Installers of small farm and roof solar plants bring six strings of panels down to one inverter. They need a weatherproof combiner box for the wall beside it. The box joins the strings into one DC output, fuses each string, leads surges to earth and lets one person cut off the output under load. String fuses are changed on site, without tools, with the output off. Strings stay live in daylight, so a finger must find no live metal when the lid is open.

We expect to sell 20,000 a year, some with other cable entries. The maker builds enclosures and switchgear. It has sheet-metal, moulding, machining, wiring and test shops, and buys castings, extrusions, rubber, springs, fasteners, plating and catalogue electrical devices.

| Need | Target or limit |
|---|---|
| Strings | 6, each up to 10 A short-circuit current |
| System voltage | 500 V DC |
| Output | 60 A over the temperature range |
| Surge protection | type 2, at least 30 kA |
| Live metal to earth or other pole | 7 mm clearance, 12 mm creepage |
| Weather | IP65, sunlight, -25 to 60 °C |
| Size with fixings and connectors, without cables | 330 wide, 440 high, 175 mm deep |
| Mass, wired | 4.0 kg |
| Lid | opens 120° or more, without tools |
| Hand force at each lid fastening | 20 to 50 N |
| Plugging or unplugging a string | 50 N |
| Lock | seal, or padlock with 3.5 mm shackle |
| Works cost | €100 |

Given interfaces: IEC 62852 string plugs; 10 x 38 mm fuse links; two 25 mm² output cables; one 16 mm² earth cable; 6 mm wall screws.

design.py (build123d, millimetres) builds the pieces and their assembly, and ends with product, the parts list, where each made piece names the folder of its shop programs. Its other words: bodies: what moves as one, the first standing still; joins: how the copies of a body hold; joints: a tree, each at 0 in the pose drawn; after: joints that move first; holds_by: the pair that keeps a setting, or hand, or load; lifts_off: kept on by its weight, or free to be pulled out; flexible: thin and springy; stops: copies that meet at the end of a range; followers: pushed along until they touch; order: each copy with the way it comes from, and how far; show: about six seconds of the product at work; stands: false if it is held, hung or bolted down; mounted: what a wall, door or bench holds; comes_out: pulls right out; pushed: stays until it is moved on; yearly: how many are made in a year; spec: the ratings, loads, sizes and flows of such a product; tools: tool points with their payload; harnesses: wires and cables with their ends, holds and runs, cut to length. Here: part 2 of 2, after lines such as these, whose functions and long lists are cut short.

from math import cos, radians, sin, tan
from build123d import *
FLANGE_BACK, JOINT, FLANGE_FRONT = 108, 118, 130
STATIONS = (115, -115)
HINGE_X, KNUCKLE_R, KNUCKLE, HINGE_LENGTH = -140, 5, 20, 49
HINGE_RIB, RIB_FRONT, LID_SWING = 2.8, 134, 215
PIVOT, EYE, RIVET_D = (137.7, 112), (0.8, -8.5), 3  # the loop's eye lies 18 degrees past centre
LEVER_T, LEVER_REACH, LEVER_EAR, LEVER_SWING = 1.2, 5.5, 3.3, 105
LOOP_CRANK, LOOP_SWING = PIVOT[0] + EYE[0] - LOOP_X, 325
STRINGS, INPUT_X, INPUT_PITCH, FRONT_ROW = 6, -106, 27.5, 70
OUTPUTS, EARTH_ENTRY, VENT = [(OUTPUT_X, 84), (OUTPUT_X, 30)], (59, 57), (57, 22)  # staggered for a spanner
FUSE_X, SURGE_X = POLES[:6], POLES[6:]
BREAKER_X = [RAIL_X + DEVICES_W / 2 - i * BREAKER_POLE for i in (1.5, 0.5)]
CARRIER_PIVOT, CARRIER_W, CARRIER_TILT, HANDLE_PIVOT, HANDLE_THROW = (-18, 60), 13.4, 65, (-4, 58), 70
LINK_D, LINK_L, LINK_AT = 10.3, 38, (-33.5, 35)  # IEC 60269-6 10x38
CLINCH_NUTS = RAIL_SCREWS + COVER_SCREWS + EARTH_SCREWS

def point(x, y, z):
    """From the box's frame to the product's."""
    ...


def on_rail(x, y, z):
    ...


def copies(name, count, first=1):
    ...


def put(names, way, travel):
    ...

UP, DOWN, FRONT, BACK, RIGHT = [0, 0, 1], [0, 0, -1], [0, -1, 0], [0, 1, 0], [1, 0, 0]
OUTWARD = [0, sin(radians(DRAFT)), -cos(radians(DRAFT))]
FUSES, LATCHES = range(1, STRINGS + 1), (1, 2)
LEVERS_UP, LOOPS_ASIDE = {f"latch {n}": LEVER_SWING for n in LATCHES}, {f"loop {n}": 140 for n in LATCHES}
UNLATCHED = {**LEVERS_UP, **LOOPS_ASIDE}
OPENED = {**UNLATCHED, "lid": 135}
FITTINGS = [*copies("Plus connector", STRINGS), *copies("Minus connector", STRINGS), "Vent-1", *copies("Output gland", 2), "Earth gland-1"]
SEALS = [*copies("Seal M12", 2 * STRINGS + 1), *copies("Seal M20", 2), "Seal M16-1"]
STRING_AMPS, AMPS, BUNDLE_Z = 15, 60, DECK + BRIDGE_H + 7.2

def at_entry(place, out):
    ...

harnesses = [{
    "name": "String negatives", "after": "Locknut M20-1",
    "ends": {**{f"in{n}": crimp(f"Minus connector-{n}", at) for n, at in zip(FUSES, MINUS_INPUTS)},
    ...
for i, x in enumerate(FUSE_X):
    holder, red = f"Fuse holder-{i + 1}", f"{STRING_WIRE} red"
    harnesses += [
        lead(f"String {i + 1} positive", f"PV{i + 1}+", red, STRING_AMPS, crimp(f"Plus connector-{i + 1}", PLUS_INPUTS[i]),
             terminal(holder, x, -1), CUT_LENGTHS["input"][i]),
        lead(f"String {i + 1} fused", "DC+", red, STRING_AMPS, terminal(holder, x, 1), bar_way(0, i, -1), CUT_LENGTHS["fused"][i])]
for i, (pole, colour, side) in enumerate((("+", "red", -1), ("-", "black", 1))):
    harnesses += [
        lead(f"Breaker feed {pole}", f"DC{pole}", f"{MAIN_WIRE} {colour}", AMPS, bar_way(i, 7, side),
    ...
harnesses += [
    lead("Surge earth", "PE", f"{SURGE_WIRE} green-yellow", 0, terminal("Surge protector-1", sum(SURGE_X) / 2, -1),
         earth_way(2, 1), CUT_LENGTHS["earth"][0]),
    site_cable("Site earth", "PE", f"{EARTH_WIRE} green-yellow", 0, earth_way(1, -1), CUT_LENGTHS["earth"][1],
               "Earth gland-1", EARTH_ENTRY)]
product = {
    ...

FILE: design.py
    "joints": [
        *[{"name": f"latch {n}", "type": "hinge", "on": "box", "moves": f"lever {n}", "at": point(PIVOT[0], y, PIVOT[1]),
           "axis": DOWN, "range": [0, LEVER_SWING], "holds_by": [f"Latch loop-{n}", "Lid-1"]} for n, y in zip(LATCHES, STATIONS)],
        *[{"name": f"loop {n}", "type": "hinge", "on": f"lever {n}", "moves": f"loop {n}",
           "at": point(PIVOT[0] + EYE[0], y, PIVOT[1] + EYE[1]), "axis": UP, "range": [0, LOOP_SWING], "holds_by": "hand"}
          for n, y in zip(LATCHES, STATIONS)],
        # on a flat wall the lid meets the wall at 201 degrees, before it meets the braces
        {"name": "lid", "type": "hinge", "on": "box", "moves": "lid", "at": point(HINGE_X, 0, JOINT), "axis": DOWN,
         "range": [0, LID_SWING], "holds_by": "hand", "after": UNLATCHED},
        {"name": "breaker", "type": "hinge", "on": "box", "moves": "handle", "axis": RIGHT, "range": [0, HANDLE_THROW],
         "at": on_rail(sum(BREAKER_X) / 2, *HANDLE_PIVOT), "after": OPENED, "holds_by": ["Breaker handle-1", "Breaker-1"]},
        *[{"name": f"fuse {n}", "type": "hinge", "on": "box", "moves": f"carrier {n}", "axis": RIGHT, "range": [0, CARRIER_TILT],
           "at": on_rail(x, *CARRIER_PIVOT), "after": OPENED,
           "holds_by": [f"Fuse carrier-{n}", f"Fuse holder-{n}"]} for n, x in zip(FUSES, FUSE_X)],
        *[{"name": f"link {n}", "type": "slide", "on": f"carrier {n}", "moves": f"link {n}", "at": on_rail(x, *LINK_AT),
           "axis": UP, "range": [0, LINK_L + 2], "comes_out": True, "lifts_off": True,  # its weight keeps it in the sloping pocket
           "after": {**OPENED, f"fuse {n}": CARRIER_TILT}} for n, x in zip(FUSES, FUSE_X)],
    ],
    # the loop rides on the lid while the lever lifts; the hand then swings it aside
    "followers": [{"joint": f"loop {n}", "between": [f"Latch loop-{n}", "Lid-1"], "pushed": True} for n in LATCHES],
    "stops": [
        *[{"joint": "lid", "at": at, "between": ["Lid-1", "Base-1"]} for at in (0, LID_SWING)],
        *[{"joint": f"latch {n}", "at": at, "between": [f"Latch lever-{n}", "Base-1"]} for n in LATCHES for at in (0, LEVER_SWING)],
        *[{"joint": f"link {n}", "at": 0, "between": [f"Fuse link-{n}", f"Fuse carrier-{n}"]} for n in FUSES],
    ],
    "order": [
        put(["Base-1"], FRONT, 0),
        {"group": "panel", "steps": [
            put(["Mounting plate-1"], FRONT, 0),
            put(copies("Clinch nut", len(CLINCH_NUTS)), BACK, 20),
            # the terminal screws are only started here, and tightened on their wires
            *[{"group": f"bar {n}", "steps": [
                put([f"Busbar-{n}"], FRONT, 0), put([*copies("Clamp screw", 7, 7 * n - 6), f"Main screw-{n}"], FRONT, 20),
                put([f"Bar cover-{n}"], FRONT, 50), put([f"Bar carrier-{n}"], BACK, 30)]} for n in (1, 2)],
            put(["DIN rail-1", "Earth bar-1", "@bar 1", "@bar 2"], FRONT, 30),
            put([*copies("Clamp screw", 2, 15), "Main screw-3", *copies("Spring washer", 2)], FRONT, 20),
            put(copies("Rail screw", 2) + copies("Cover screw", 4) + copies("Earth screw", 2), FRONT, 50),
            put(["End stop-1"], RIGHT, 240),
            # holder and carrier come as one, and the link is dropped into the tilted carrier
            *[{"group": f"fuse {n}", "steps": [put([f"Fuse carrier-{n}"], UP, 0), put([f"Fuse link-{n}"], UP, 60)]} for n in FUSES],
            *[put([f"Fuse holder-{n}", f"@fuse {n}"], FRONT, 30) for n in FUSES],
            put(["Surge protector-1"], FRONT, 30),
            put(["Breaker-1", "Breaker handle-1"], FRONT, 30),
            put(["End stop-2"], RIGHT, 30)]},
        put(["@panel"], FRONT, 130),
        put(copies("Plate screw", 4), FRONT, 130),
        *[{"group": f"entry {n}", "steps": [put([fitting], OUTWARD, 0), put([seal], [-v for v in OUTWARD], 30)]}
          for n, (fitting, seal) in enumerate(zip(FITTINGS, SEALS))],
        put([f"@entry {n}" for n in range(len(FITTINGS))], OUTWARD, 40),
        {"put": [*copies("Locknut M12", STRINGS + 1, 7), "Locknut M16-1", "Locknut M20-2"], "path": [[0, -0.6, 24], [0, -120, 0]]},
        {"put": [*copies("Locknut M12", STRINGS), "Locknut M20-1"], "path": [[0, -0.6, 24], [0, -120, 0]]},
        put(copies("Latch lever", 2), RIGHT, 30),
        put(["Latch rivet-1"], UP, 30),
        put(["Latch rivet-2"], DOWN, 30),
        {"group": "door", "steps": [put(["Lid-1"], FRONT, 0), put(["Gasket-1"], BACK, 30)]},
        put(["@door"], FRONT, 40),
        put(["Hinge pin-1"], UP, 60),
        put(["Hinge pin-2"], DOWN, 60),
        put(copies("Latch loop", 2), FRONT, 40),  # spread and sprung into the eyes with the lever up
        put(copies("Wall lug", 4), BACK, 20),
        put(copies("Lug screw", 4), BACK, 20),
    ],
    "show": [
        {"move": LEVERS_UP, "seconds": 0.8},
        {"move": LOOPS_ASIDE, "seconds": 0.5},
        {"move": {"lid": OPENED["lid"]}, "seconds": 1.7},
        {"move": {"breaker": HANDLE_THROW}, "seconds": 0.4},
        {"move": {f"fuse {n}": CARRIER_TILT for n in FUSES}, "seconds": 0.7},
        {"move": {"link 1": 30}, "seconds": 0.5},
        {"move": {"link 1": 0}, "seconds": 0.5},
        {"move": {f"fuse {n}": 0 for n in FUSES}, "seconds": 0.6},
        {"move": {"breaker": 0}, "seconds": 0.4},
    ],
    "harnesses": harnesses,
    "spec": {
        # the width is over the wall lugs, 291 without; the mass is without wiring
        # in the shut box the 80 A breaker derates, by estimate to 63 A at 60 C and 60 A at 70 C outside
        "size": [316, 156.5, 390], "grams": 3490, "volts": 550, "amps": AMPS, "hz": 0, "ka": 6, "watts_lost": 25,
        "cooling": "natural air", "ip": 65, "use": "outdoor, wall-mounted", "celsius": [-30, 70],
        "mates": [["DIN rail-1", "DIN rail"], ["Fuse holder-1", "DIN foot"], ["Surge protector-1", "DIN foot"],
                  ["Breaker-1", "DIN foot"], ["Fuse link-1", "fuse 10x38"], ["Plus connector-1", "PV male"],
                  ["Minus connector-1", "PV female"], ["Output gland-1", "gland M20"], ["Earth gland-1", "gland M16"],
                  ["Base-1", "gland hole M20", at_entry(OUTPUTS[0], 0), OUTWARD],
                  ["Base-1", "gland hole M16", at_entry(EARTH_ENTRY, 0), OUTWARD]],
        "loads": [{"joint": "latch 1", "newtons": 50}, {"on": "Minus connector-1", "newtons": 50, "way": DOWN}],
        # links are changed off load, with the breaker open; in daylight the strings stay live
        "swap": {"pull": FRONT, "grip": "Fuse carrier-1", "release": "fuse 1", "live": False, "tools": False},
    },
    "stands": False,
    "mounted": copies("Wall lug", 4),
}
